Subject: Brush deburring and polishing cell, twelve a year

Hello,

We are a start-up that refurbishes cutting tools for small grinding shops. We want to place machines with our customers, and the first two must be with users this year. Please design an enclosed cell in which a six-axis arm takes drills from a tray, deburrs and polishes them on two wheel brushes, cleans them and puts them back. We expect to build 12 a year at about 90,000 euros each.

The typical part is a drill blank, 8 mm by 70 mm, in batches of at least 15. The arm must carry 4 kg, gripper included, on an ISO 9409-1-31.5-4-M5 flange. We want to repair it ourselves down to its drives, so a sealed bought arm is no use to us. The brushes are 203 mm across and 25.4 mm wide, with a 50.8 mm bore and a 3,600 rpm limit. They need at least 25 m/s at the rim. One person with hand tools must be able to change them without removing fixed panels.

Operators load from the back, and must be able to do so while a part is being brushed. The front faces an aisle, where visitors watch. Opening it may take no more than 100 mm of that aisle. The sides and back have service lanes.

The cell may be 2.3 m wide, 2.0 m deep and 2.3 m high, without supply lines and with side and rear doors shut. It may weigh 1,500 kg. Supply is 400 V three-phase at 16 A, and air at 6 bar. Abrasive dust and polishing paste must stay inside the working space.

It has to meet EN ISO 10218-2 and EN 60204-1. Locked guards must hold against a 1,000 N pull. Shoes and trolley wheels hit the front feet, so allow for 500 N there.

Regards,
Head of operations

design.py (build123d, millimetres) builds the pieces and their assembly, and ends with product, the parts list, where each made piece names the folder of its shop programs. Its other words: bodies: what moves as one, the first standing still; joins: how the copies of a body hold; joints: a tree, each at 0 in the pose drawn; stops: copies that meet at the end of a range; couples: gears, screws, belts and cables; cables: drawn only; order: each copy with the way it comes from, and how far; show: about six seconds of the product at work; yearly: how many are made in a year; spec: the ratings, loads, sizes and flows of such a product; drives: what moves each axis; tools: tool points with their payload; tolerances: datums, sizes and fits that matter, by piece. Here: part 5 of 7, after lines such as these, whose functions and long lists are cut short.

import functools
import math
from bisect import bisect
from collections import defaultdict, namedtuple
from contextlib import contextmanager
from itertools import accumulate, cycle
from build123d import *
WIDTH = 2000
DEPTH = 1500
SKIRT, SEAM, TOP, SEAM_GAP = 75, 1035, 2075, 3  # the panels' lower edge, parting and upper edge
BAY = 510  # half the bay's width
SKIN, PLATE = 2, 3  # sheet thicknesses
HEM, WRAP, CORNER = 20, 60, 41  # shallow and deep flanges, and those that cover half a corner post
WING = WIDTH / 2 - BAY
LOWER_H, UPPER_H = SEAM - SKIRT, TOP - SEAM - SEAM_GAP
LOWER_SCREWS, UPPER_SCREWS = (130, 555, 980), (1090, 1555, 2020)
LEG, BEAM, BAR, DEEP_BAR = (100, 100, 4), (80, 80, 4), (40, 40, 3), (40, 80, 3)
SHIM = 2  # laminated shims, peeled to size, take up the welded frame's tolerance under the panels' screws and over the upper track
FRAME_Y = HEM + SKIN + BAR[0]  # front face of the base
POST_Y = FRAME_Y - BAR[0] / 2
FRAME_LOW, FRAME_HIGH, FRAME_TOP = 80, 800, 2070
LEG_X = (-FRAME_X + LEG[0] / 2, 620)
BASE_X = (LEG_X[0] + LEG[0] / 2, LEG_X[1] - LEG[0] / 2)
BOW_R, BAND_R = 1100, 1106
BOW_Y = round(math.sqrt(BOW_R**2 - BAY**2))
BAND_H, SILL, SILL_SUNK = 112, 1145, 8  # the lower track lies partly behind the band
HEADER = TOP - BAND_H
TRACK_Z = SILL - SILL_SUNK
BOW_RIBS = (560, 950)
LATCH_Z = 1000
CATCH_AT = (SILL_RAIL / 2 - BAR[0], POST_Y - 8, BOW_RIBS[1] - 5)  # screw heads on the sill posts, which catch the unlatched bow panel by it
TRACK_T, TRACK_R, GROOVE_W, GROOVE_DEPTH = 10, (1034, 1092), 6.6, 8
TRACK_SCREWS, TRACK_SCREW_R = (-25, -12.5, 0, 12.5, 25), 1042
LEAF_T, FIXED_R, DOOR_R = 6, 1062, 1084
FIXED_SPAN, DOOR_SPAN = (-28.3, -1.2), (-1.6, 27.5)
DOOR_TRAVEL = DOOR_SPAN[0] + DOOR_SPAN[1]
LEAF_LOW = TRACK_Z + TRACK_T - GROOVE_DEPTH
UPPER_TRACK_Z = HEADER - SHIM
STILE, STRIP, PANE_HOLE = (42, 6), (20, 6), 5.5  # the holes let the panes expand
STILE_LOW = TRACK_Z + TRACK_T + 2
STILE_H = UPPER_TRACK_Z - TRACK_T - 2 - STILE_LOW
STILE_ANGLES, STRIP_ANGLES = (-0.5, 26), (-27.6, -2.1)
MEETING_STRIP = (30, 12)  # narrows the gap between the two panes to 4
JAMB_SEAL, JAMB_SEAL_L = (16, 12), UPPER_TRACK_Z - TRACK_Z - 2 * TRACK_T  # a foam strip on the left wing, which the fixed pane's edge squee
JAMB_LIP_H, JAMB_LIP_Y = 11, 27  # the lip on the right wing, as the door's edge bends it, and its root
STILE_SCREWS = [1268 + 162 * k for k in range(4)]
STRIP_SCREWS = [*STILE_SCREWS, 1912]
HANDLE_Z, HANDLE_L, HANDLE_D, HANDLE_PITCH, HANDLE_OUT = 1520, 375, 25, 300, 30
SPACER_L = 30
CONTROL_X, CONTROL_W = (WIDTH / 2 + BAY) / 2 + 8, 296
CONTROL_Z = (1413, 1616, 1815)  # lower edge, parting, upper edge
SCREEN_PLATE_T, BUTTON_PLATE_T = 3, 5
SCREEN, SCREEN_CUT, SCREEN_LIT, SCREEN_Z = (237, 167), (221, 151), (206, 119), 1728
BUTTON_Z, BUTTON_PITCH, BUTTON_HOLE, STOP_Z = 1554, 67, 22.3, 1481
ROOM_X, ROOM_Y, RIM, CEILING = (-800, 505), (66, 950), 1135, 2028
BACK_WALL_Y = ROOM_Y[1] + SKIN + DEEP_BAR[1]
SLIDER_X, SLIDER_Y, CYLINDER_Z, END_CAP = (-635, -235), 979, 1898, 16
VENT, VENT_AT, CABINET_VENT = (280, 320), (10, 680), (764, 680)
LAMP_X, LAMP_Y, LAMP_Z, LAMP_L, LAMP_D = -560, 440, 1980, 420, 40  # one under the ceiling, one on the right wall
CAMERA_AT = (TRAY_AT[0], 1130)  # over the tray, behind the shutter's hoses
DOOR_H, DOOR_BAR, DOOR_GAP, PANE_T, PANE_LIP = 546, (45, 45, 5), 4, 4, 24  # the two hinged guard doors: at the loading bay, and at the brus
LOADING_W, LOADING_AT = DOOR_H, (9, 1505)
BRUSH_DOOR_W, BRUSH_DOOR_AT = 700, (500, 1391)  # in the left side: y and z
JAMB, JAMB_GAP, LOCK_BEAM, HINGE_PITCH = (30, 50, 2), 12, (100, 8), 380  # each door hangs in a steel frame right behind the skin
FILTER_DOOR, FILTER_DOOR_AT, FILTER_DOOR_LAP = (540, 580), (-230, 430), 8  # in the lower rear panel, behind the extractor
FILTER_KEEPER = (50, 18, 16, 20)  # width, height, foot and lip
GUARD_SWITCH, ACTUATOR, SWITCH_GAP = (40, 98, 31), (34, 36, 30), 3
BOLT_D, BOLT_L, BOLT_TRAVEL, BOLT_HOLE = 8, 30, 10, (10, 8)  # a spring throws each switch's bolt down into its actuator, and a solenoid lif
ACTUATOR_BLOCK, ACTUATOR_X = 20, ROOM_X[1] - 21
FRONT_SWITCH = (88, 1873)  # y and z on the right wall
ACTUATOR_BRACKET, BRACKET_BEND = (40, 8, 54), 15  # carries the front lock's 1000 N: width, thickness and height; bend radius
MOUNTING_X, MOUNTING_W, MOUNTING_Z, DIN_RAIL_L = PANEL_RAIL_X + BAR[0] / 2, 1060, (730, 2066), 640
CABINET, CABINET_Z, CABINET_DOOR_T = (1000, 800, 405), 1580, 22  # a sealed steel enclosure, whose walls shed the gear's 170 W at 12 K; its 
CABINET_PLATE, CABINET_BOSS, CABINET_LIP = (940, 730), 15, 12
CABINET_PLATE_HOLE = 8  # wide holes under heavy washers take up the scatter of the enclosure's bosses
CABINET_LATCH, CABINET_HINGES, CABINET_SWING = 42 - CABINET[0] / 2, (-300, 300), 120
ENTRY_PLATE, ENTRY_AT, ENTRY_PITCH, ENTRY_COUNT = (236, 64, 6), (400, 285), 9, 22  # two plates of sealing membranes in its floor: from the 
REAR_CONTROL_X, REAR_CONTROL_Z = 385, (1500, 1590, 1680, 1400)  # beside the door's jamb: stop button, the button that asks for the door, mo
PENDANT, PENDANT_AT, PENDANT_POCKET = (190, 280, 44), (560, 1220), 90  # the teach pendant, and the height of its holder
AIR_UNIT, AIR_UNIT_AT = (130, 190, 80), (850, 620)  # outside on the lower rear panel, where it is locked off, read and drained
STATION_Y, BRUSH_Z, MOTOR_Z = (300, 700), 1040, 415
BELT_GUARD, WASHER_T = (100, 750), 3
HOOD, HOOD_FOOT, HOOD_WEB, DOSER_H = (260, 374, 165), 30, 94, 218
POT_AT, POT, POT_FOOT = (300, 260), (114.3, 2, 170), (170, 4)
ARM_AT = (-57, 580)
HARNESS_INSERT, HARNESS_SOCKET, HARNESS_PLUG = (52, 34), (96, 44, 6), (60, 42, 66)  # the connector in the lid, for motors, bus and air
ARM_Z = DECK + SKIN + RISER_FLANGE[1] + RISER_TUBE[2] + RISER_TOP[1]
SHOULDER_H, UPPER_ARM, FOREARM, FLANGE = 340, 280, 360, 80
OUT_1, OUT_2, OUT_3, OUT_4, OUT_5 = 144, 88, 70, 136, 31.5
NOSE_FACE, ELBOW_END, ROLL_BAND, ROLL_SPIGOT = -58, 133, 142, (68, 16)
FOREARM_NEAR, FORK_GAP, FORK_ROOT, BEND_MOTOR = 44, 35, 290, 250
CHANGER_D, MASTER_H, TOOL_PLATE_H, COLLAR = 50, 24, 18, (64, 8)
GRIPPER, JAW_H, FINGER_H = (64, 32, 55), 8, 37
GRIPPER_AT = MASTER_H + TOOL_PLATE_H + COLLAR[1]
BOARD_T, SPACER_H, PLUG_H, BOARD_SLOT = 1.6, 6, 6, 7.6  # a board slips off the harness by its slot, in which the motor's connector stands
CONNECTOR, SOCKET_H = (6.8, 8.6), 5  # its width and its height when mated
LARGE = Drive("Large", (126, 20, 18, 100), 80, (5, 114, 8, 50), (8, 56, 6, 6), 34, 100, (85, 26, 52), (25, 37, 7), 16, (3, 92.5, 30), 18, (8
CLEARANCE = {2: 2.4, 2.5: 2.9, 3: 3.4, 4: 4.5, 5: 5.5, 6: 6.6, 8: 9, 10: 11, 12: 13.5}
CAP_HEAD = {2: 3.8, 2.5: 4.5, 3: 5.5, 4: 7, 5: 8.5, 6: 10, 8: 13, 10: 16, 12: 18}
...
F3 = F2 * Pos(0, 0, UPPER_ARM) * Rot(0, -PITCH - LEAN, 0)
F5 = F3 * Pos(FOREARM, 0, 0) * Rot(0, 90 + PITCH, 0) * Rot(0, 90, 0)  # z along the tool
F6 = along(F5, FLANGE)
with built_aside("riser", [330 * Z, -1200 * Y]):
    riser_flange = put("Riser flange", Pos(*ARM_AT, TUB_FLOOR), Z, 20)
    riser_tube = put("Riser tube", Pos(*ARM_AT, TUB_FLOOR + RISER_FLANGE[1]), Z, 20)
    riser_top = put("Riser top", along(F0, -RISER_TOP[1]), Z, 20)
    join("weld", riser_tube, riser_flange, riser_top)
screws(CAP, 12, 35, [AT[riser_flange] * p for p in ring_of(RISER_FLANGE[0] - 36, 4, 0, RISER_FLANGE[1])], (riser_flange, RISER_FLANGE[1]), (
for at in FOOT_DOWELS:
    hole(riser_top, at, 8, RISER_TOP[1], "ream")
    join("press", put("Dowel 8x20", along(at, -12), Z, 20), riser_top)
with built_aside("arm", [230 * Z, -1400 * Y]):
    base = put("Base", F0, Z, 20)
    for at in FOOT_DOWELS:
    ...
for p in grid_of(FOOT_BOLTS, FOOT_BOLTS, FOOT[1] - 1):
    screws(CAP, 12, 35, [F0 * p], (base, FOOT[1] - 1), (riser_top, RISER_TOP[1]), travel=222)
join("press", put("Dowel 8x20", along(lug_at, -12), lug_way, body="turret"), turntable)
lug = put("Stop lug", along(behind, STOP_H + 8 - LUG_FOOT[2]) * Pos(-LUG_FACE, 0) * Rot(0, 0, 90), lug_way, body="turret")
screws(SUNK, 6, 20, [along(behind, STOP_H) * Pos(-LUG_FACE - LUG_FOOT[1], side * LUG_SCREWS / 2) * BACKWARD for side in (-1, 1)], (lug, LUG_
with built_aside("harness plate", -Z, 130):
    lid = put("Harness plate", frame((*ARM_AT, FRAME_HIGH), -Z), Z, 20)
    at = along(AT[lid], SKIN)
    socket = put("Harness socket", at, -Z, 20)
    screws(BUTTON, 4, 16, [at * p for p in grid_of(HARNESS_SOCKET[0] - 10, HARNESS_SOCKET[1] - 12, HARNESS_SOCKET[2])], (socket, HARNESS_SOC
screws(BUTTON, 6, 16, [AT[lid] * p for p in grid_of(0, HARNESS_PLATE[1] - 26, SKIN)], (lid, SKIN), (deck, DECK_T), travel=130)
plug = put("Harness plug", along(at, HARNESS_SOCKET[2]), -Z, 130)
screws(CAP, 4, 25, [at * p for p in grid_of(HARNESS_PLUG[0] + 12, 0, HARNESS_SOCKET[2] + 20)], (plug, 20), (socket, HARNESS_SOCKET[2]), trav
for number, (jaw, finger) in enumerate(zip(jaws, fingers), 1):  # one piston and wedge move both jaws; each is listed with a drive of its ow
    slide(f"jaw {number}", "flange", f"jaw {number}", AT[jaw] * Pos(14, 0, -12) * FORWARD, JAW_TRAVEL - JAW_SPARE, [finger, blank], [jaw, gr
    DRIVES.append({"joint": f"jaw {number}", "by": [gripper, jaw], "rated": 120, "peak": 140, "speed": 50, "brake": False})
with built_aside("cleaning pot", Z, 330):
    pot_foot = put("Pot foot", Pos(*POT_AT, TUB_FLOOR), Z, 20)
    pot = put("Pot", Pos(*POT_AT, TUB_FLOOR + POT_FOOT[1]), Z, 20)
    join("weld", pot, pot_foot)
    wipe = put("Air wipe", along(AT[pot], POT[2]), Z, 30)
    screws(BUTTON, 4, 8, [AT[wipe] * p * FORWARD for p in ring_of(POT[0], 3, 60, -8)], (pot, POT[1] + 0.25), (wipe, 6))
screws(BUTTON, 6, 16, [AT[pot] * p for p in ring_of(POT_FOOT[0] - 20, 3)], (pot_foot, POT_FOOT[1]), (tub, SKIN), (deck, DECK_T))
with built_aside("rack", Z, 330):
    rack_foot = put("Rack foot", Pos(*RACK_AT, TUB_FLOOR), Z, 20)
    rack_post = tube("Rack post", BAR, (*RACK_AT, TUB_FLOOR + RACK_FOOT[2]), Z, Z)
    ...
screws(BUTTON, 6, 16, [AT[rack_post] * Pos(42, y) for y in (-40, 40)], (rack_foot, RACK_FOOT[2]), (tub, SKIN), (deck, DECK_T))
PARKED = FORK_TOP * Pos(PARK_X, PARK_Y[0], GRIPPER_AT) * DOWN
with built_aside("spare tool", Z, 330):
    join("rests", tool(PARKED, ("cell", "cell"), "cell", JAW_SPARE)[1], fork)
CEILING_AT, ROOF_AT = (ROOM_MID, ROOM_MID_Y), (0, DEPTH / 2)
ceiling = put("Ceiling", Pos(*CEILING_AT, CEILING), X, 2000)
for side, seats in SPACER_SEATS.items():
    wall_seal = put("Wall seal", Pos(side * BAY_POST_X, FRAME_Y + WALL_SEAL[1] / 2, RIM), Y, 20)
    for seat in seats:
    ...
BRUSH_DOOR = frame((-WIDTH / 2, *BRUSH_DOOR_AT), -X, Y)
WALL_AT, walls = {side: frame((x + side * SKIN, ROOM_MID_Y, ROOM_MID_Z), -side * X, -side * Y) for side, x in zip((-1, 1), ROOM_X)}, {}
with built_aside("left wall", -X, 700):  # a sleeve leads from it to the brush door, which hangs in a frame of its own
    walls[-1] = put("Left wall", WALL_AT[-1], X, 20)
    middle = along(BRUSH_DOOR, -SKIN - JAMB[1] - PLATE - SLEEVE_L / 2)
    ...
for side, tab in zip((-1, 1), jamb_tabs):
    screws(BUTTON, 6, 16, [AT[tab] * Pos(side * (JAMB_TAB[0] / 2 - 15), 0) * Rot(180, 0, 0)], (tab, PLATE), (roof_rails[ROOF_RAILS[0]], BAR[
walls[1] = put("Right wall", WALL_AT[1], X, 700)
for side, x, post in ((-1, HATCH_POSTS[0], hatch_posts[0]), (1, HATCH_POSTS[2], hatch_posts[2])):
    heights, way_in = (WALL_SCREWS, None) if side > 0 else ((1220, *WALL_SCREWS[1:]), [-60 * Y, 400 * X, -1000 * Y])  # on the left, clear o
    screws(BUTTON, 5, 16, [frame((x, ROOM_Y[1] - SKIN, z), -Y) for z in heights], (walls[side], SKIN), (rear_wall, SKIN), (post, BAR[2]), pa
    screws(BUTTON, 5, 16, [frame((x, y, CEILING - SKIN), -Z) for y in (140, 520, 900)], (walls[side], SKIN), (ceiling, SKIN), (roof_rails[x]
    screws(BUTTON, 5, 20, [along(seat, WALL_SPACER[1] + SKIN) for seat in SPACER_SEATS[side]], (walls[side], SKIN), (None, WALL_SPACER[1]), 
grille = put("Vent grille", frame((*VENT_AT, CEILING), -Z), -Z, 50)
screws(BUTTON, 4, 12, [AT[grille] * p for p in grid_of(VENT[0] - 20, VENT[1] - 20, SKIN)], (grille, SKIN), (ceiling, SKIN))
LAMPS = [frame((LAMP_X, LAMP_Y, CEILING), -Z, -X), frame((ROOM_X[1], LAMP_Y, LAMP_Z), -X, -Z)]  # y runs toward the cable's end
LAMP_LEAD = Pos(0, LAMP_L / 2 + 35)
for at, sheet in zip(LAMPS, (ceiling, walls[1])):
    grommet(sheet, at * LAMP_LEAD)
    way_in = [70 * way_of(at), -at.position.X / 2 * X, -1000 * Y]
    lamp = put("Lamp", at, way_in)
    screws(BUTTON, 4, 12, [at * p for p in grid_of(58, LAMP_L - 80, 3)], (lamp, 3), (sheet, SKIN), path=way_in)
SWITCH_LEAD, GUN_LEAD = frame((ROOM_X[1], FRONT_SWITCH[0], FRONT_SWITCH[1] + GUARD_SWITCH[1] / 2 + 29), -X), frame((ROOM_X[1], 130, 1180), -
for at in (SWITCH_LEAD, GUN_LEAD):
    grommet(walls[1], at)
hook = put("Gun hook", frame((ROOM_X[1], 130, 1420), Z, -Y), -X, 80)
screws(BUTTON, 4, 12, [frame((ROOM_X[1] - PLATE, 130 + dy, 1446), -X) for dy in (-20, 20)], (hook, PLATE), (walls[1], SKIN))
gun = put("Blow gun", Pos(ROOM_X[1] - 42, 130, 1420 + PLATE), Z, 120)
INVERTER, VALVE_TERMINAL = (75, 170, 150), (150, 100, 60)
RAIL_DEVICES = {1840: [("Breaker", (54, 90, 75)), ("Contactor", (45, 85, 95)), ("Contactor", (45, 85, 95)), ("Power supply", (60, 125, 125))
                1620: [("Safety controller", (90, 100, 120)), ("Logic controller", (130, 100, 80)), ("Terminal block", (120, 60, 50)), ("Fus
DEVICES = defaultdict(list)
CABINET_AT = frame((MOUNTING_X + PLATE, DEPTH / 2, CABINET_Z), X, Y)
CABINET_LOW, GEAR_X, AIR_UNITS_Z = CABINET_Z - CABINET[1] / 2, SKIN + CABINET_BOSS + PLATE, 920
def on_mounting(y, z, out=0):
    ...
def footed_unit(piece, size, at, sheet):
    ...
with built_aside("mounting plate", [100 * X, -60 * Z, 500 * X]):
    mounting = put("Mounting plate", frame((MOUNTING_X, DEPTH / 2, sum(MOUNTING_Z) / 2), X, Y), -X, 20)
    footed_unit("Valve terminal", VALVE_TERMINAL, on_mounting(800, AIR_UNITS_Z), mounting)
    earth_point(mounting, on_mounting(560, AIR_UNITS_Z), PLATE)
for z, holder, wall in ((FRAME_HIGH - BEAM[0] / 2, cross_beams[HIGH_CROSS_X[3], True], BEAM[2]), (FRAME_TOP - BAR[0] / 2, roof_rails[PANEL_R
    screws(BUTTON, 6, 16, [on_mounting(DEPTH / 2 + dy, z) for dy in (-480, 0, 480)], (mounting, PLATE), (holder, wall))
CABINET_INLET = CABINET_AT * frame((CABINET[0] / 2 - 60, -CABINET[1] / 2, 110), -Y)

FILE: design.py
with built_aside("cabinet", X, 500):
    cabinet = put("Cabinet", CABINET_AT, X, 20)
    for at in ENTRIES:
        entry = put("Entry plate", CABINET_AT * at, -Z, 20)
        screws(BUTTON, 4, 16, [AT[entry] * p for p in grid_of(ENTRY_PLATE[0] - 14, ENTRY_PLATE[1] - 14, ENTRY_PLATE[2])], (entry, ENTRY_PLATE[2]), (cabinet, SKIN))
    hole(cabinet, CABINET_INLET, 20.3, SKIN)
    put("Cable gland", CABINET_INLET, -Z, 30)
    put("Gland nut", along(CABINET_INLET, -SKIN) * Rot(180, 0, 0), Z, 30)
    earth_point(cabinet, frame((MOUNTING_X + 300, DEPTH / 2, CABINET_LOW + SKIN), Z), SKIN)
screws(BUTTON, 6, 16, [CABINET_AT * Pos(x, y, SKIN) for x in (-400, 0, 400) for y in (-370, 370)], (cabinet, SKIN), (mounting, PLATE))
with built_aside("switchgear", X, 500):
    gear_plate = put("Cabinet plate", along(CABINET_AT, GEAR_X - PLATE), -X, 20)
    for z, row in RAIL_DEVICES.items():
        rail, y = put("DIN rail", on_mounting(310 + DIN_RAIL_L / 2, z, GEAR_X), X, 20), 345
        screws(BUTTON, 5, 12, [AT[rail] * p for p in grid_of(DIN_RAIL_L - 30, 0, 1)], (rail, 1), (gear_plate, PLATE))
        for piece, size in row:
            DEVICES[piece].append(put(piece, on_mounting(y + size[0] / 2, z, GEAR_X), X, 30))
            join("snap", DEVICES[piece][-1], rail)  # its own spring latch
            y += size[0] + 20
    for y in (500, 640):
        footed_unit("Inverter", INVERTER, on_mounting(y, 1390, GEAR_X), gear_plate)
    earth_point(gear_plate, on_mounting(1000, 1400, GEAR_X), PLATE)
gear_seats = [CABINET_AT * along(at, PLATE) for at in CABINET_BOSSES]
for seat in gear_seats:
    hole(gear_plate, seat, CABINET_PLATE_HOLE, PLATE)
step([place("Washer M6", seat) for seat in gear_seats], X, 10)
screws(BUTTON, 6, 16, [along(seat, WASHER_T) for seat in gear_seats], (None, WASHER_T + PLATE), (cabinet, SKIN + CABINET_BOSS))
DOOR_FACE = along(CABINET_AT, CABINET[2] + CABINET_DOOR_T)
ISOLATOR_AT = DOOR_FACE * Pos(380, 70)
with built_aside("cabinet door", [22 * Z, 100 * X]):
    cabinet_door = put("Cabinet door", CABINET_AT, X, 20, "cabinet door")
    push_button(cabinet_door, ["Isolator"], ISOLATOR_AT, SKIN, 70, "cabinet door")
    earth_point(cabinet_door, DOOR_FACE * Pos(440, -200, -SKIN) * Rot(180, 0, 0), SKIN, "cabinet door")
    latch_at = DOOR_FACE * Pos(CABINET_LATCH, 0) * Rot(0, 0, 90)
    hole(cabinet_door, latch_at, BUTTON_HOLE, SKIN)
    tongue = quarter_turn("cabinet latch", latch_at, SKIN, "cabinet door")
hinge("cabinet door", "cell", "cabinet door", CABINET_AT * CABINET_AXIS, (0, CABINET_SWING), holds_by=[tongue, cabinet], after={"cabinet latch": 90}, lifts_off=True)
STOPS += [{"joint": "cabinet door", "at": end, "between": [cabinet_door, cabinet]} for end in (0, CABINET_SWING)]
FRAME_EARTH = frame((LEG_X[1] + LEG[0] / 2, FRAME_Y + LEG[0] / 2, 500), X, -Y)
EARTH_POINTS.append(("cell", FRAME_EARTH))
put("Earth lug", FRAME_EARTH, X, 10)
screws(CAP, 6, 16, [along(FRAME_EARTH, LUG_T)], (None, LUG_T), (legs[LEG_X[1], FRAME_Y], LEG[2]))

# Panels
LOWER_Z, UPPER_Z = SKIRT + LOWER_H / 2, TOP - UPPER_H / 2
roof = put("Roof", Pos(*ROOF_AT, FRAME_TOP), Z, 50)
for (y, inward), xs in zip(ROWS, ((-930, 930), (-930, -310, 310, 930))):
    screws(BUTTON, 5, 12, [Pos(x, y + inward * BAR[0] / 2, FRAME_TOP + SKIN) for x in xs], (roof, SKIN), (long_rails[y], BAR[2]))
for at in (VENT_AT, CABINET_VENT):  # the chamber's air inlet; the way out for the air that rises from under the skirt and round the cabinet
    grille = put("Vent grille", Pos(*at, FRAME_TOP + SKIN), Z, 50)
    screws(BUTTON, 4, 12, [AT[grille] * p for p in grid_of(VENT[0] - 20, VENT[1] - 20, SKIN)], (grille, SKIN), (roof, SKIN))
wings, rear_panels, POST_SEATS = {}, {}, {}


def shims(seats, post):
    """A shim under each screw of a panel, stuck to the post."""
    copies = [place("Shim", along(seat, -SKIN - SHIM)) for seat in seats]
    step(copies, way_of(seats[0]), 10)
    join("glue", post, *copies)


for side in (-1, 1):
    for z, heights, at_bay in ((LOWER_Z, LOWER_SCREWS, (230, 630, 900)), (UPPER_Z, UPPER_SCREWS, UPPER_SCREWS[::2])):
        for y, inward in ROWS:
            for across in (0.75, 0.25):  # the end panel and the side panel have screws of their own, and each comes off alone
                POST_SEATS[side, z, y, across] = [frame((side * WIDTH / 2, y - inward * across * BAR[0], h), side * X) for h in heights]
                shims(POST_SEATS[side, z, y, across], corner_posts[side, y])
        POST_SEATS[side, z] = [frame((side * BAY, POST_Y, h), -side * X) for h in at_bay]
        shims(POST_SEATS[side, z], bay_posts[side])
for z, piece in ((LOWER_Z, "Left lower wing"), (UPPER_Z, "Left upper wing")):
    wings[-1, z] = put(piece, frame((-BAY - WING / 2, 0, z), Y, -X), -Y, 100)
with built_aside("right lower wing", -Y, 100):
    wings[1, LOWER_Z] = put("Right lower wing", frame((BAY + WING / 2, 0, LOWER_Z), Y, -X), Y, 20)
    earth_point(wings[1, LOWER_Z], Pos(BAY + WING / 2, HEM - 8, SKIRT + SKIN), SKIN)
for side, up in ((-1, 12), (-1, 42), (1, 12)):
    hole(wings[side, LOWER_Z], frame((side * 868, 0, SKIRT + up), -Y), 5, SKIN)


def on_control(x, z, t):
    return frame((CONTROL_X + x, -t, z), -Y)


PANEL_CLIP = (18, 14, 6)
with built_aside("control wing", -Y, 120):
    wing = wings[1, UPPER_Z] = put("Control wing", frame((BAY + WING / 2, 0, UPPER_Z), Y, -X), Y, 20)
    earth_point(wing, frame((BAY + WING / 2, WRAP / 2, TOP - SKIN), -Z), SKIN)
    plates = []
    for piece, t, low, high in (("Screen plate", SCREEN_PLATE_T, CONTROL_Z[1] + 1, CONTROL_Z[2]), ("Button plate", BUTTON_PLATE_T, CONTROL_Z[0], CONTROL_Z[1] - 1)):
        middle = on_control(0, (low + high) / 2, 0)
        seats = [middle * p for p in grid_of(CONTROL_W - 28, high - low - 30, t)]
        with built_aside(piece.lower(), -Y, 30):
            plates.append(put(piece, middle, Y, 20))
            studs = [place("Stud", seat * Rot(180, 0, 0)) for seat in seats]
            step(studs, -Y, 20)
        join("press", plates[-1], *studs)
        for seat in seats:
            hole(plates[-1], seat, 4, t, "ream")
            hole(wing, along(seat, -t), CLEARANCE[4], SKIN)
        step([place("Nut M4", along(seat, -t - SKIN) * Rot(180, 0, 0)) for seat in seats], Y, 15)
    screen = [place(piece, on_control(0, SCREEN_Z, SCREEN_PLATE_T)) for piece in ("Touch panel", "Display")]
    step(screen, -Y, 60)
    join("glue", *screen)  # the glass is bonded to the unit by its maker
    for side in (-1, 1):
        for dz in (-45, 45):
            at = frame((CONTROL_X + side * (SCREEN_CUT[0] / 2 - 0.3), PANEL_CLIP[0] / 2, SCREEN_Z + dz), side * X)
            clip = put("Panel clip", at, Y, 60)
            screws(CAP, 3, 12, [along(at, PANEL_CLIP[2])], (clip, PANEL_CLIP[2]), (screen[0], None))
    CONTROLS = [(("Green button", "Green lens"), -1.5, BUTTON_Z), (("Red button", "Red lens"), -0.5, BUTTON_Z), (("Black button", "Black lens"), 0.5, BUTTON_Z), (("USB socket",), 1.5, BUTTON_Z), (("Stop button", "Mushroom"), 0, STOP_Z)]
    for pieces, k, z in CONTROLS:
        push_button(plates[1], pieces, on_control(k * BUTTON_PITCH, z, BUTTON_PLATE_T), BUTTON_PLATE_T)

MAINS_INLET, EARTH_INLET = [frame((x, DEPTH, 250), Y) for x in (880, 700)]
AIR_SET_AT = frame((AIR_UNIT_AT[0], DEPTH, AIR_UNIT_AT[1]), Y, -X)
AIR_INLET, GUN_INLET, DUMP_INLET = [AIR_SET_AT * Pos(AIR_UNIT[0] / 2 + x, y) for x, y in ((75, 0), (45, -22), (45, 45))]
with built_aside("lower rear panel", Y, 100):
    lower = rear_panels[LOWER_Z] = put("Lower rear panel", frame((0, DEPTH, LOWER_Z), -Y), -Y, 20)
    for at in (MAINS_INLET, AIR_INLET, EARTH_INLET):
        hole(lower, at, 20.3, SKIN)
        put("Cable gland", at, Y, 30)
        put("Gland nut", along(at, -SKIN) * Rot(180, 0, 0), -Y, 30)
    for at in (GUN_INLET, DUMP_INLET):
        grommet(lower, at)
    earth_point(lower, frame((740, DEPTH - SKIN, 420), -Y), SKIN)
    air_set = put("Air service unit", AIR_SET_AT, Y, 20)
    screws(BUTTON, 5, 16, [AIR_SET_AT * p for p in grid_of(AIR_UNIT[0] - 40, AIR_UNIT[1] + 28, 3)], (air_set, 3), (lower, SKIN))
    at = frame((FILTER_DOOR_AT[0], DEPTH, FILTER_DOOR_AT[1]), Y, X)
    free_edge = FILTER_DOOR[0] / 2 - FILTER_DOOR_LAP
    join("weld", put("Filter keeper", at * frame((free_edge + 14, 0, -SKIN - FILTER_KEEPER[1] / 2), X, Y), -Y, 20), lower)
    with built_aside("filter door", Y, 40):
        filter_door = put("Filter door", at, Y, 20, "filter door")
        latch_at = at * Pos(free_edge - 22, 0, PANE_T) * Rot(0, 0, -90)
        hole(filter_door, latch_at, BUTTON_HOLE, PANE_T)
    tongue = quarter_turn("filter latch", latch_at, PANE_T, "filter door")
    hang("filter door", at, FILTER_DOOR[0], HINGE_PITCH, HINGE_SWING, [(lower, SKIN)], [(filter_door, PANE_T)], soft=True, after={"filter latch": 90})
    STOPS += [{"joint": "filter door", "at": end, "between": [filter_door, lower]} for end in (0, HINGE_SWING)]
with built_aside("rear panel", Y, 120):
    rear = rear_panels[UPPER_Z] = put("Upper rear panel", frame((0, DEPTH, UPPER_Z), -Y), -Y, 20)
    for pieces, z in zip((("Stop button", "Mushroom"), ("Green button", "Green lens"), ("Mode key",), ("Pendant socket",)), REAR_CONTROL_Z):
        push_button(rear, pieces, frame((REAR_CONTROL_X, DEPTH, z), Y), SKIN)
    earth_point(rear, frame((700, DEPTH - SKIN, 1500), -Y), SKIN)
    PENDANT_PLACE = frame((PENDANT_AT[0], DEPTH, PENDANT_AT[1]), Y, -X)
    holder = put("Pendant holder", PENDANT_PLACE, Y, 20)
    screws(BUTTON, 5, 16, [PENDANT_PLACE * Pos(x, PENDANT_POCKET - 25, 3) for x in (-60, 60)], (holder, 3), (rear, SKIN), travel=70)
    join("rests", put("Pendant", along(PENDANT_PLACE, 10), Z, 100), holder)
for side in (-1, 1):
    for z in (LOWER_Z, UPPER_Z):
        for (y, _), panel in zip(ROWS, (wings[side, z], rear_panels[z])):
            screws(BUTTON, 5, 16, POST_SEATS[side, z, y, 0.75], (panel, SKIN), (None, SHIM), (corner_posts[side, y], BAR[2]))
        screws(BUTTON, 5, 16, POST_SEATS[side, z], (wings[side, z], SKIN), (None, SHIM), (bay_posts[side], BAR[2]))
screws(BUTTON, 5, 16, [LOADING * Pos(x, LOADING_FRAME_LOW - JAMB[0] / 2) for x in (-100, 100)], (rear, SKIN), (door_sill, JAMB[2]))
pane, pull = guard_door("Loading", LOADING, LOADING_W, LOADING_SWING, rear, loading_jambs, loading_beam, loading_bolt)
STOPS.append({"joint": "loading door", "at": LOADING_SWING, "between": [pull, rear]})

def hang_side_panel(piece, side, z):
    at = frame((side * WIDTH / 2, DEPTH / 2, z), -side * X, -side * Y)
    if piece == "Upper side panel":
        panel = put(piece, at, side * X, 100)
    else:
        with built_aside(f"{piece.lower()}, {'right' if side > 0 else 'left'}", side * X, 100):
            panel = put(piece, at, side * X, 20)
            earth_point(panel, at * (Pos(450, 105, SKIN) if z == LOWER_Z else Pos(-570, -300, SKIN)), SKIN)
    for y, _ in ROWS:
        screws(BUTTON, 5, 16, POST_SEATS[side, z, y, 0.25], (panel, SKIN), (None, SHIM), (corner_posts[side, y], BAR[2]))
    return panel


hang_side_panel("Lower side panel", -1, LOWER_Z)
pane, _ = guard_door("Brush", BRUSH_DOOR, BRUSH_DOOR_W, BRUSH_SWING, hang_side_panel("Upper side panel", -1, UPPER_Z), brush_jambs, brush_beam, brush_bolt)
STOPS.append({"joint": "brush door", "at": BRUSH_SWING, "between": [pane, wings[-1, UPPER_Z]]})
hang_side_panel("Lower side panel", 1, LOWER_Z)

# Bow front
BOW = Pos(0, BOW_Y, 0)


def radial(radius, angle, z):
    """A place on the bow, with z pointing outward and y up."""
    return frame(on_bow(radius, angle) + Vector(0, BOW_Y, z), on_bow(1, angle), on_bow(1, angle + 90))


def pane_screws(seats, pane, t, bar, body="cell"):
    for seat in seats:
        hole(pane, seat, PANE_HOLE, t)
    screws(BUTTON, 4, 12, seats, (None, t), (bar, STILE[1]), body=body)


BEAM_TOP = FRAME_LOW + BEAM[0]
PEGS = [Pos(x, FRAME_Y + BEAM[0] / 2, BEAM_TOP) for x in (-363, 37)]
screws(CAP, 8, 16, PEGS, (long_beams[FRAME_Y, FRAME_LOW], BEAM[2]))  # their heads locate the bow panel: unlatched, it tilts out 18 until its hooks catch, and is then lifted off
for side, post in zip((-1, 1), sill_posts):
    screws(CAP, 8, 16, [frame((side * CATCH_AT[0], *CATCH_AT[1:]), -side * X)], (post, BAR[2]))
with built_aside("bow panel", [12 * Z, -300 * Y]):
    bow_panel = put("Bow panel", along(BOW, SKIRT), -Y, 20)
    bow_foot = put("Bow foot", along(BOW, BEAM_TOP), Y, 100)
    ribs = [put("Bow rib", along(BOW, z), Y, 100) for z in BOW_RIBS]
    join("weld", bow_panel, bow_foot, *ribs)  # stitch welds
    join("weld", ribs[1], *[put("Bow hook", frame((side * (CATCH_AT[0] - 4) - PLATE / 2, 0, BOW_RIBS[1] + PLATE), X), Z, 30) for side in (-1, 1)])
    latch_at = radial(BOW_R, 0, LATCH_Z)
    hole(bow_panel, latch_at, BUTTON_HOLE, SKIN + 0.5)
    quarter_turn("latch", latch_at, SKIN + 0.1)
for at in PEGS:
    hole(bow_foot, along(at, PLATE), CAP_HEAD[8] + 1, PLATE)


def band(name, low, ribs, track_piece, track_at, shim=0):
    """Sill or header: a rolled band with two ribs; the first of them carries a door track."""
    with built_aside(name, [40 * Z, -300 * Y]):
        skin = put("Band", along(BOW, low), -Y, 20)
        ribs = [put(piece, along(BOW, z), Y, 100) for piece, z in ribs]
        join("weld", skin, *ribs)
        if name == "sill":
            join("weld", put("Latch keeper", frame((0, BOW_Y - BOW_R + 24, low), -Z, -X), -Z, 40), ribs[1])
        ready(*ribs)
        places = [track_at * Pos(on_bow(TRACK_SCREW_R, a)) for a in TRACK_SCREWS]
        if shim:
            step([place("Shim", along(at, -shim)) for at in places], way_of(track_at), 10)
        track = put(track_piece, track_at, way_of(track_at), 20)
        screws(BUTTON, 5, 25, [along(at, TRACK_T) for at in places], (track, TRACK_T), (None, shim), (ribs[0], PLATE))
    return ribs, track


ribs, lower_track = band("sill", SILL - BAND_H, (("Sill top", TRACK_Z - PLATE), ("Sill rib", SILL - BAND_H)), "Lower track", along(BOW, TRACK_Z))
screws(BUTTON, 5, 16, [Pos(x, POST_Y, TRACK_Z) for x in (-310, 0, 310)], (ribs[0], PLATE), (sill_rail, BAR[2]))
at = Pos(JAMB_SEAL[1] / 2 - BAY, BOW_Y + on_bow(FIXED_R - LEAF_T / 2, FIXED_SPAN[0]).Y, TRACK_Z + TRACK_T) * Rot(0, 0, 90)
join("glue", put("Jamb seal", at, X, 25), wings[-1, UPPER_Z])
join("glue", put("Jamb lip", frame((BAY, JAMB_LIP_Y, TRACK_Z + TRACK_T + JAMB_SEAL_L), -Z, -Y), -X, 25), wings[1, UPPER_Z])
with built_aside("fixed leaf", [10 * Z, -300 * Y]):
    fixed_leaf = put("Fixed pane", along(BOW, LEAF_LOW), -Y, 20)
    for angle in STRIP_ANGLES:
        strip = put("Strip", radial(FIXED_R - LEAF_T - 0.05 - STRIP[1] / 2, angle, STILE_LOW) * Rot(-90, 0, 0), -on_bow(1, angle), 20)
        if angle == STRIP_ANGLES[0]:
            pane_screws([radial(FIXED_R, angle, z) for z in STRIP_SCREWS], fixed_leaf, LEAF_T + 0.05, strip)
    meeting_strip = put("Meeting strip", radial(FIXED_R + MEETING_STRIP[1] / 2, angle, STILE_LOW) * Rot(-90, 0, 0), on_bow(1, angle), 20)
    for z in STRIP_SCREWS:
        hole(fixed_leaf, radial(FIXED_R, angle, z), PANE_HOLE, LEAF_T + 0.05)
    screws(SUNK, 4, 25, [radial(FIXED_R + MEETING_STRIP[1], angle, z) for z in STRIP_SCREWS], (meeting_strip, MEETING_STRIP[1]), (None, LEAF_T + 0.05), (strip, STRIP[1]))
with built_aside("door", [10 * Z, -300 * Y]):
    door = put("Door pane", along(BOW, LEAF_LOW), Y, 20, "door")
    for angle, piece in zip(STILE_ANGLES, ("Centre stile", "Handle stile")):
        stile = put(piece, radial(DOOR_R + STILE[1] / 2, angle, STILE_LOW) * Rot(-90, 0, 0), on_bow(1, angle), 20, "door")
        pane_screws([radial(DOOR_R - LEAF_T, angle, z) * Rot(180, 0, 0) for z in STILE_SCREWS], door, LEAF_T, stile, "door")
        if piece == "Centre stile":
            shoe = put("Stile cap", radial(DOOR_R + STILE[1], angle, STILE_LOW + STILE_H - 15), on_bow(1, angle), 20, "door")
            screws(BUTTON, 4, 8, [AT[shoe] * p for p in grid_of(20, 0, PLATE)], (shoe, PLATE), (stile, STILE[1]), body="door")
    handle = put("Handle", radial(DOOR_R + STILE[1], angle, HANDLE_Z), on_bow(1, angle), 20, "door")
    for z in (HANDLE_Z - HANDLE_PITCH / 2, HANDLE_Z + HANDLE_PITCH / 2):
        inward = radial(DOOR_R - LEAF_T, angle, z) * Rot(180, 0, 0)
        hole(door, inward, CLEARANCE[6], LEAF_T)
        hole(stile, along(inward, -LEAF_T), CLEARANCE[6], STILE[1])
        hole(handle, along(inward, -LEAF_T - STILE[1]), 6, 14, "tap", 14)
        put("Spacer", along(inward, 0.03), way_of(inward), 20, "door")
        put("Knob", along(inward, SPACER_L + 0.03), way_of(inward), 60, "door")
    low, t, chord = FRONT_SWITCH[1] - GUARD_SWITCH[1] / 2 - SWITCH_GAP - ACTUATOR[2], ACTUATOR_BRACKET[1], 0.19  # the flat flange spans the pane's curve
    with built_aside("door actuator", -on_bow(1, angle), 20):
        bracket = put("Actuator bracket", frame(radial(DOOR_R - LEAF_T - chord, angle, low - t).position, Z, on_bow(1, angle - 90)), Z, 20, "door")
        catch = actuator(Pos(ACTUATOR_X, FRONT_SWITCH[0], low), 16, (bracket, t), body="door")
    seats = [radial(DOOR_R - LEAF_T - t - chord, angle, low + dz) * Rot(180, 0, 0) for dz in (24, 38)]
    screws(BUTTON, 4, 20, seats, (bracket, t), (door, LEAF_T + chord), (stile, STILE[1]), body="door")
STEPS[-1][-1]["turn"] = {"at": xyz(BOW.position), "axis": xyz(Z), "angle": -5}  # it is set into its groove a little open
bolt = guard_lock("door bolt", frame((ROOM_X[1], *FRONT_SWITCH), -X, -Y), walls[1], SKIN, [12 * Z, -480 * X, -130 * Y, 400 * Z])
hang_side_panel("Cabinet panel", 1, UPPER_Z)  # the last panel, as the front lock is screwed on from behind it
ribs, _ = band("header", HEADER, (("Header rib", HEADER), ("Header top", TOP - PLATE)), "Upper track", along(BOW, UPPER_TRACK_Z) * Rot(0, 180, 0), SHIM)
screws(BUTTON, 5, 16, [Pos(x, FRAME_Y + BAR[0] / 2, TOP) for x in (-420, -140, 140, 420)], (ribs[1], PLATE), (roof, SKIN), (long_rails[FRAME_Y], BAR[2]))
hinge("door", "cell", "door", along(BOW, SILL), (-DOOR_TRAVEL, 0), holds_by=[bolt, catch], after={"door bolt": BOLT_TRAVEL})
STOPS += [{"joint": "door", "at": end, "between": [door, lower_track]} for end in (-DOOR_TRAVEL, 0)]


# ---------------------------------------------------------------- Cables and hoses
POWER, SIGNAL, MOTOR, EARTH, AIR, PASTE = "black rubber", "grey plastic", "orange plastic", "green plastic", "#1560c0 plastic", "white plastic"
AIR_D = 4
PHASES, BUS, PAIR, TRIPLE = ([MOTOR] * 3 + [EARTH], 1.5, 9), ([SIGNAL] * 3, 1.4, 8), ([POWER] * 2, 1.2, 5), ([POWER] * 3, 1.2, 5)  # cores, their size, bend radius


def on(body, at, *points):
    return [(body, (at * Pos(*p)).position) for p in points]


def fixed(*points):
    return [("cell", Vector(p)) for p in points]


def cable(d, finish, corners, bend=0):
    """A cable along corners (body, point), each rounded to three diameters or more."""
    ways = [(b - a).normalized() for (_, a), (_, b) in zip(corners, corners[1:])]
    through = [(*corners[0], ways[0])]
    for (body, p), u, v in zip(corners[1:], ways, ways[1:]):
        back = max(bend, 3.1 * d) * math.tan(math.radians(u.get_angle(v)) / 2)
        through += [(body, p - u * back, u), (body, p + v * back, v)] if back > 0.3 else [(body, p, v)]
    through.append((*corners[-1], ways[-1]))
    CABLES.append({"d": d, "finish": finish, "through": [[body, xyz(p), xyz(way)] for body, p, way in through]})


def beside(corners, offset):
    """The way of one strand of a bundle: it keeps its place round every corner."""
    ways, out = [(b - a).normalized() for (_, a), (_, b) in zip(corners, corners[1:])], []
    for (body, p), u, v in zip(corners, ways[:1] + ways, ways + ways[-1:]):
        lean = offset.dot(v) / (1 + u.dot(v))
        out.append((body, p + offset - u * lean))
        offset -= (u + v) * lean
    return out


def loom(cores, d, bend, corners):
    """Cores that are laid up together along one way."""
    start = frame(corners[0][1], (corners[1][1] - corners[0][1]).normalized())
    for finish, at in zip(cores, ring_of(d / math.sin(math.pi / len(cores)), len(cores))):
        cable(d, finish, beside(corners, (start * at).position - start.position), bend)


def to_motor(axis, room=13):
    s, at, body = MOTORS[axis]
    return on(body, at, (-s.lead_r, 0, s.board_z - BOARD_T - room), (-s.lead_r, 0, s.spacer_z - CONNECTOR[1]))


def to_plug(axis, plug, room=9.5):
    s, at, body = MOTORS[axis]
    (x, y, _), top = s.plugs[plug], s.board_z - BOARD_T - PLUG_H * (plug in ("in", "out"))
    return on(body, at, (x, -y, top - room), (x, -y, top))


# The arm's harness: three strands wide and two deep, with the shoulder's strand beside them, through the hollow shafts. Each of the bus's three pairs (24 V, RS-485, brakes) is drawn as one core
TRUNK = (fixed((*ARM_AT, FRAME_HIGH - SKIN + 12), (*ARM_AT, ARM_Z - 12), (*ARM_AT, ARM_Z + 30))
         + on("turret", F1, (0, 0, OUT_1 + 10 - SHOULDER_H), (0, 0, -125), (0, 32.5, -72), (0, 32.5, -44), (0, 50, -21), (0, 50, 0), (0, 26, 0))
         + on("upper arm", F2, (0, -OUT_2, 0), (0, -110, 0), (0, -109.5, 44), (0, -105.5, 62), (0, -105, 82), (0, -82, 130), (0, -80, 190), (0, -85, 212), (0, -84, 242), (0, -90, 261), (0, -90, UPPER_ARM), (0, -OUT_3, UPPER_ARM))
         + on("elbow", F3, (0, 20, 0)))
STRAND = {name: beside(TRUNK, way_of(F1, X) * a + way_of(F1, Y) * b) for name, a, b in (
    ("shoulder", 0, 5.7), ("elbow", -3.7, 1.9), ("air", -3.7, -1.9), ("bus", 0, 1.9), ("roll", 0, -1.9), ("bend", 3.7, 1.9), ("flange", 3.7, -1.9))}
ROLL_BORE = {"bus": (-1.1, -2), "bend": (2.2, 0), "flange": (-1.1, 2)}


def out_of_elbow(name, far=39):
    x, _, z = (F3.inverse() * Pos(STRAND[name][-1][1])).position
    return STRAND[name] + on("elbow", F3, (x, far, z))


def to_forearm(name, z):
    y, bore_z = ROLL_BORE[name]
    return on("elbow", F3, (26, 37, z), (44, 24, z), (44, y, bore_z), (60, y, bore_z)) + on("forearm", F3, (ROLL_BAND + 20, y, bore_z))

def to_wrist(z, x, back):
    across = -FOREARM_NEAR - 3.7
    return on("forearm", F3, (305, across, z), (338, across, z)) + on("forearm", F5, (x, across, -back))


def to_valve(y):
    return on("elbow", F3, (-42.5, y, 9), (NOSE_FACE - 23, y, 9), (NOSE_FACE - 23, y, -30))


BESIDE_TRUNK = [("cell", p - way_of(F1, Y) * 5.7) for _, p in TRUNK[:2]]
loom(*PHASES, BESIDE_TRUNK + to_motor("base", 20))
loom(*PHASES, STRAND["shoulder"][:6] + on("turret", F1, (-4, 38, -48), (-LARGE.lead_r + 4, 37, -14)) + to_motor("shoulder"))
loom(*PHASES, out_of_elbow("elbow") + to_motor("elbow", 14.4))
loom(*PHASES, out_of_elbow("roll") + on("elbow", F3, (26, 37, 8), (44, 24, 8)) + to_motor("roll", 14.4))
loom(*PHASES, out_of_elbow("bend") + to_forearm("bend", -2) + to_motor("bend"))
loom(*PHASES, out_of_elbow("flange") + to_forearm("flange", 2) + on("forearm", F3, (BEND_MOTOR, -10, -2), (BEND_MOTOR, -FOREARM_NEAR - 3.7, -2)) + to_wrist(-2, 1, 5.5) + to_motor("flange", 11.5))
loom(*BUS, [("cell", p + way_of(F1, X) * 8) for _, p in TRUNK[:2]] + to_plug("base", "in", 14))
loom(*BUS, to_plug("base", "out", 14)[::-1] + [("cell", STRAND["bus"][2][1] - Z * 18)] + STRAND["bus"][2:6] + to_plug("shoulder", "in", 10.5))
loom(*BUS, to_plug("shoulder", "out")[::-1] + [("turret", STRAND["bus"][9][1] + way_of(F1, Y) * 14)] + out_of_elbow("bus", 41)[9:] + to_plug("elbow", "in"))
loom(*BUS, to_plug("elbow", "out", 11.5)[::-1] + on("elbow", F3, (29, 37, 14), (43, 24, 12)) + to_plug("roll", "in"))
loom(*BUS, to_plug("roll", "out")[::-1] + on("elbow", F3, (43, *ROLL_BORE["bus"])) + to_forearm("bus", 0)[3:] + to_plug("bend", "in"))
loom(*BUS, to_plug("bend", "out")[::-1] + to_plug("bend", "out", 52.6)[:1] + to_wrist(2, -2, 8.5) + to_plug("flange", "in", 10.5))
for s, at, holder in MOTORS.values():
    x, y, _ = s.plugs["brake"]
    loom(*PAIR, on(holder, at, (x, -y, s.spacer_z), (x, -y, s.board_z)))
    loom(*PHASES, on(holder, at, (-s.lead_r, 0, s.spacer_z), (-s.lead_r, 0, -s.wall - 2 - s.stack)))
last = to_plug("flange", "out", 8)
cable(1.2, SIGNAL, [(body, p + way_of(F5, Y) * dy) for dy, ends in ((-4, last[::-1]), (4, last)) for body, p in ends])  # a plug with a 120 ohm resistor ends the bus; it is drawn as a loop
loom(*TRIPLE, to_plug("elbow", "valve", 6.5)[::-1] + on("elbow", F3, (-42, 29, -10), (-42, 8, -10), (NOSE_FACE - 12, 5, -10), (NOSE_FACE - 12, 5, -28)))
cable(AIR_D, AIR, out_of_elbow("air", 41) + on("elbow", F3, (-25, 38, 6), (-42.5, 25, 9)) + to_valve(3))
PLUG_END = along(AT["Harness plug-1"], HARNESS_PLUG[2])
for d, finish, x in ((16, MOTOR, 0), (7, SIGNAL, 18)):
    cable(d, finish, on("cell", PLUG_END, (x, 0, 0), (x, 0, PLUG_END.position.Z - FLOOR - CONTROLLER[2])))
for y, x, port in zip((-6, -1.5), (-34, -32), AIR_PORTS):
    end = port.position
    cable(AIR_D, AIR, to_valve(y)[::-1] + on("elbow", F3, (x, y, 27), (-14, end.Y, 41), (end.X, end.Y, 37.5), (end.X, end.Y, end.Z + UNION_SOCKETS[0])))
end = AIR_PORTS[2].position
loom(*TRIPLE, to_plug("elbow", "sensor", 6.5)[::-1] + on("elbow", F3, (10, 30, 41), (end.X, end.Y, 41), (end.X, end.Y, end.Z - 4)))
# Two hoses and the jaw sensor's lead run side by side: the loop ahead of the holder follows the roll, the one behind it the bend; the flange turns inside the swivel ring.
# The longest way from holder to fitting, round the belt cover with the wrist straight, is 345; each line has 390 or more there
for k, (port, bore, tool_port) in enumerate(zip(AIR_PORTS, HOLDER_BORES, TOOL_PORTS)):
    d, finish, at_elbow, at_tool = (3, POWER, 17, 17) if k == 2 else (AIR_D, AIR, UNION_SOCKETS[1], 4)
    x, y, _ = (HOLDER_AT * bore).position
    side = 4.3 * (k - 1)
    roll_loop = on("elbow", F3 * port, (0, 0, at_elbow), (0, 0, 72)) + on("elbow", F3, (104, side, 170)) + on("forearm", F3, (198 + side, 34, 134 + side), (x, y, 48))
    bend_loop = on("forearm", F3, (x, y, side - 72), (222 - side, 88, side - 72), (262 - side, 88, 8 + side), (338 + side, 88, 8 + side))
    cable(d, finish, roll_loop + bend_loop + on("wrist", tool_port, (0, 0, 58), (0, 0, at_tool)), 26)
for holder, at in (("flange", F6), ("cell", PARKED)):
    cable(AIR_D, AIR, on(holder, at, (13, 29, MASTER_H + 9), (50, 22, MASTER_H + 9), (56, 0, GRIPPER_AT - 6), (56, 0, GRIPPER_AT + 22), (GRIPPER[0] / 2, 0, GRIPPER_AT + 22)))
    cable(3, POWER, on(holder, at, (-13, 29, MASTER_H + 9), (-48, 20, MASTER_H + 14), (-92, -48, GRIPPER_AT + 24), (-72, -42, GRIPPER_AT + 50), (-GRIPPER[0] / 2, 0, GRIPPER_AT + 40)), 12)  # jaw sensor

# The cabinet's wiring; the ducts and ties that carry it are left off
SLOTS, LANES = defaultdict(int), cycle(range(755, 925, 5))
FREE_MEMBRANES = [iter([(CABINET_AT * entry * at).position for at in MEMBRANES]) for entry in ENTRIES]
SIZES = {piece: size for row in RAIL_DEVICES.values() for piece, size in row} | {"Inverter": INVERTER, "Valve terminal": VALVE_TERMINAL}
OVER, UNDER = 1, -1


def terminal(copy, side):
    """The next free terminal at the top or bottom of a device, and the way out of it."""
    w, h, _ = SIZES[copy.rpartition("-")[0]]
    row, k = divmod(SLOTS[copy, side], w // 11)
    SLOTS[copy, side] += 1
    return on("cell", AT[copy], *[(11 * k + 6 - w / 2, side * y, 16 + 12 * row) for y in (h / 2, h / 2 + 44 - 10 * row)])


def in_cabinet(point):
    x, y, z = (CABINET_AT.inverse() * Pos(point)).position
    return abs(x) < CABINET[0] / 2 and abs(y) < CABINET[1] / 2 and 0 < z < CABINET[2]


def wire(d, finish, source, load):
    """Each end is a terminal or a way toward the cabinet; between them the cable runs in a lane of its own, and through a membrane if only its source lies inside."""
    a, b = [terminal(*end) if isinstance(end, tuple) else end for end in (source, load)]
    (_, start), (_, end) = a[-1], b[-1]
    if in_cabinet(start) and not in_cabinet(end):
        lane, y, _ = next(FREE_MEMBRANES[end.Y > DEPTH / 2])
        turns = [(y, CABINET_LOW + 45), (y, min(end.Z, CABINET_LOW - 50))]
    else:
        lane, turns = next(LANES), []
    if end.Z > CABINET_LOW and not in_cabinet(end):  # up beside the cabinet, and clear of the control station
        turns += [(end.Y, CABINET_LOW - 50)] if end.Y > 80 else [(200, CABINET_LOW - 50), (200, end.Z)]
    elif turns and abs(end.Y - y) < 7 * d:
        turns[-1] = (y, CABINET_LOW - 50)
    cable(d, finish, a + fixed(*[(lane, y, z) for y, z in ((start.Y, start.Z), *turns, (end.Y, end.Z))]) + b[::-1])


def under_deck(x, y, z, *inside):
    return fixed(*inside, (x, y, z))


def behind_hatch(k, *start):
    """A way over the loading bay and round the rear edge of the mounting plate."""
    return fixed(*start, (start[-1][0], 1330 + 10 * k, start[-1][2]))


def behind_control(x, z, depth, reach):
    return fixed((CONTROL_X + x, depth, z), (CONTROL_X + x, reach, z), (CONTROL_X + x, reach + 30, z - 70))


BREAKER, SUPPLY, SAFETY, LOGIC, VALVES, BRAKE_RELAY = [DEVICES[piece][0] for piece in ("Breaker", "Power supply", "Safety controller", "Logic controller", "Valve terminal", "Brake relay")]
(MOTOR_BREAKER,), (FUSES,), (BATTERY,) = DEVICES["Motor breaker"], DEVICES["Fuse module"], DEVICES["Buffer battery"]
CONTACTORS, INVERTERS, (MAINS_STRIP, LOW_STRIP) = DEVICES["Contactor"], DEVICES["Inverter"], DEVICES["Terminal block"]
CONTROLLER_SIDE = AT["Arm controller-1"] * Pos(CONTROLLER[0] / 2, 0, CONTROLLER[2] / 2)
EXTRACTOR_AT, HOSE_Z = AT["Extractor-1"].position, FLOOR + EXTRACTOR[2] - 45
INLET_END = along(CABINET_INLET, -60).position
cable(11, POWER, on("cell", MAINS_INLET, (0, 244, 220), (0, 244, 90), (0, 0, 90), (0, 0, -130), (0, -300, -150)) + on("cell", CABINET_INLET, (0, 0, 330), (0, 0, -60)))
wire(7, POWER, fixed(INLET_END, INLET_END + Vector(0, -15, 50)), on("cabinet door", ISOLATOR_AT, (0, -5, -60), (0, -5, -90), (40, -60, -130)))
wire(4, EARTH, fixed(INLET_END, INLET_END + Vector(0, 15, 50)), (MAINS_STRIP, OVER))
wire(7, EARTH, (MAINS_STRIP, UNDER), on("cell", EARTH_INLET, (0, 246, 220), (0, 246, 90), (0, 0, 90), (0, 0, -130)))
wire(7, POWER, on("cabinet door", ISOLATOR_AT, (0, 5, -60), (0, 5, -90), (40, 60, -130)), (BREAKER, OVER))
for source, load in ((BREAKER, CONTACTORS[0]), CONTACTORS, (CONTACTORS[1], MAINS_STRIP), (BREAKER, SUPPLY), *[(MAINS_STRIP, load) for load in (*INVERTERS, MOTOR_BREAKER)]):
    wire(7, POWER, (source, UNDER), (load, OVER))
for holder, at in EARTH_POINTS:
    wire(4, EARTH, (MAINS_STRIP, UNDER), on(holder, at, (-7, 0, 2), (-32, 0, 4), (-50, 0, 70)))
wire(7, POWER, (MAINS_STRIP, UNDER), on("cell", CONTROLLER_SIDE, (0, 100, 0)))
wire(7, POWER, (MOTOR_BREAKER, UNDER), on("cell", AT["Extractor-1"], (EXTRACTOR[0] / 2, 0, 300)))
for source, load in ((SUPPLY, FUSES), (FUSES, LOW_STRIP), (BATTERY, SAFETY), (LOW_STRIP, LOGIC), (LOW_STRIP, BATTERY), (SAFETY, LOGIC), (LOGIC, VALVES), (BATTERY, BRAKE_RELAY), (SAFETY, BRAKE_RELAY), *[(SAFETY, copy) for copy in CONTACTORS + INVERTERS], *[(LOGIC, copy) for copy in INVERTERS]):
    wire(4, SIGNAL, (source, UNDER), (load, OVER))
for source, y in ((SAFETY, 40), (LOGIC, 0), (BATTERY, -40)):
    wire(5, SIGNAL, (source, UNDER), on("cell", CONTROLLER_SIDE, (0, y, 0)))
wire(5, POWER, (BRAKE_RELAY, UNDER), on("cell", PLUG_END, (0, -14, 0), (0, -14, 100), (0, -60, 130)))
wire(4, SIGNAL, (SAFETY, UNDER), on("cell", AIR_SET_AT, (AIR_UNIT[0] / 2 - 6, 45, 36)) + on("cell", DUMP_INLET, (0, 0, 36), (0, 0, -130)))
for inverter, y in zip(INVERTERS, STATION_Y):
    wire(8, MOTOR, (inverter, UNDER), fixed((BASE_X[0] + 130, y + 100, MOTOR_Z), (-560, y + 100, MOTOR_Z), (-440, y + 80, MOTOR_Z + 120)))
for k, source in enumerate((LOW_STRIP, LOGIC)):
    wire(5, SIGNAL, (source, OVER), behind_control(-60 + 30 * k, SCREEN_Z - 40, 42 - SCREEN_PLATE_T, 110))
for source, k in ((LOGIC, -1.5), (LOGIC, -0.5), (SAFETY, 0.5)):  # start, stop, reset
    wire(4, SIGNAL, (source, OVER), behind_control(k * BUTTON_PITCH, BUTTON_Z, 45 - BUTTON_PLATE_T, 90 + 10 * k))
wire(5, SIGNAL, (SAFETY, OVER), behind_control(0, STOP_Z, 52 - BUTTON_PLATE_T, 120))

cable(4, SIGNAL, fixed(*[(CONTROL_X + 1.5 * BUTTON_PITCH, y, z) for y, z in ((30 - BUTTON_PLATE_T, BUTTON_Z), (70, BUTTON_Z), (70, SCREEN_Z), (42 - SCREEN_PLATE_T, SCREEN_Z))]))
wire(5, SIGNAL, (SAFETY, OVER), on("cell", SWITCH_LEAD, (0, 29, 18), (0, 0, 18), (0, 0, -20)))
SWITCH_TOP = [(0, z, GUARD_SWITCH[2] / 2) for z in (GUARD_SWITCH[1] / 2, 95)]
wire(5, SIGNAL, (SAFETY, OVER), on("cell", switch_place(LOADING, LOADING_W), *SWITCH_TOP, (0, 95, 90)))
wire(5, SIGNAL, (SAFETY, OVER), on("cell", switch_place(BRUSH_DOOR, BRUSH_DOOR_W), *SWITCH_TOP, (0, 95, 90)) + behind_hatch(6, (-900, 1100, 1866)))
wire(5, SIGNAL, (SAFETY, OVER), on("cell", SHUTTER_LOCK, (0, 30, GUARD_SWITCH[2]), (0, 30, 55), (40, 30, 55), (40, 30, -60)) + fixed((SHUTTER_LOCK.position.X + 40, 1390, 2010)))
for source, z, depth in zip((SAFETY, LOGIC, SAFETY, SAFETY), REAR_CONTROL_Z, (52, 45, 45, 30)):
    wire(5, SIGNAL, (source, OVER), fixed((REAR_CONTROL_X, DEPTH - depth, z), (REAR_CONTROL_X, DEPTH - depth - 40, z)))
x, z = REAR_CONTROL_X + 7, REAR_CONTROL_Z[3]
cable(5, SIGNAL, fixed((x, DEPTH - 30, z), (x, 1420, z), (490, 1420, z - 60), (490, 1330, 1000), (490, 1330, 420), (490, 680, 420)) + on("cell", CONTROLLER_SIDE, (50, 140, 0), (0, 140, 0)))  # the pendant's data
cable(8, POWER, on("cell", PENDANT_PLACE, (0, 0, 32), (0, -520, 32), (120, -520, 45), (120, -100, 90)) + fixed((REAR_CONTROL_X, DEPTH + 130, z - 100), (REAR_CONTROL_X, DEPTH + 130, z), (REAR_CONTROL_X, DEPTH + 60, z)), 30)  # the spare turns of its 8 m are left off
LAMP_END = [(0, LAMP_L / 2, LAMP_D / 2 + 6), (0, LAMP_LEAD.position.Y, LAMP_D / 2 + 6), (0, LAMP_LEAD.position.Y, -22)]
wire(5, SIGNAL, (LOW_STRIP, OVER), on("cell", LAMPS[0], *LAMP_END) + behind_hatch(0, (LAMP_X, 1100, CEILING + 22), (LAMP_X, 1200, CEILING - 20)))
wire(5, SIGNAL, (LOW_STRIP, OVER), on("cell", LAMPS[1], *LAMP_END) + fixed((ROOM_X[1] + 22, 190, LAMP_Z)))
wire(5, SIGNAL, (LOGIC, OVER), behind_hatch(1, (CAMERA_AT[0], CAMERA_AT[1] + 22, 1950)))
wire(4, SIGNAL, (LOGIC, UNDER), under_deck(*GAUGE_LEAD, 690, (*GAUGE_LEAD, FORK_TOP.position.Z - 30)))

# Compressed air, paste and extraction
cable(10, AIR, on("cell", AIR_SET_AT, (-AIR_UNIT[0] / 2, 0, 36), (-AIR_UNIT[0] / 2 - 60, 0, 36), (-AIR_UNIT[0] / 2 - 60, 5 - AIR_UNIT_AT[1], 90), (-AIR_UNIT[0] / 2 - 60, 5 - AIR_UNIT_AT[1], 220)))
wire(8, AIR, (VALVES, UNDER), on("cell", AIR_SET_AT, (AIR_UNIT[0] / 2, 0, 52)) + on("cell", AIR_INLET, (0, 0, 52), (0, 0, -130)))
wire(AIR_D, AIR, (VALVES, UNDER), on("cell", PLUG_END, (-18, 0, 0), (-18, 0, 70), (-18, 40, 95)))
for k, x in enumerate(CYLINDER_PORTS):
    for d, finish, source, lane, z in ((5, AIR, VALVES, 2 + k, CYLINDER_Z + 3), (3, SIGNAL, LOGIC, 4 + k, CYLINDER_Z - 4)):  # a hose and an end switch at each end
        wire(d, finish, (source, OVER), behind_hatch(lane, (x, BACK_WALL_Y, z), (x, BAY_Y + 35 - 10 * k, z), (360 + 10 * k, BAY_Y + 35 - 10 * k, z)))
for x, y in DOSER_LEADS:
    wire(5, AIR, (VALVES, UNDER), under_deck(x, y, 680, (x, y, TUB_FLOOR + DOSER_H - 30)))
WIPE_Z = TUB_FLOOR + POT_FOOT[1] + POT[2] + 9
wire(5, AIR, (VALVES, UNDER), under_deck(*WIPE_LEAD, 680, (POT_AT[0] + POT[0] / 2 + 4, POT_AT[1], WIPE_Z), (*WIPE_LEAD, WIPE_Z)))
GUN_LOOP = on("cell", AT[gun], (0, 0, -100), (0, 0, -560), (17, 70, -560))  # the gun's hose hangs slack into the tub
wire(5, AIR, on("cell", AIR_SET_AT, (AIR_UNIT[0] / 2, -22, 30)) + on("cell", GUN_INLET, (0, 0, 30), (0, 0, -150)), GUN_LOOP + on("cell", GUN_LEAD, (0, 0, 25), (0, 0, -20)))
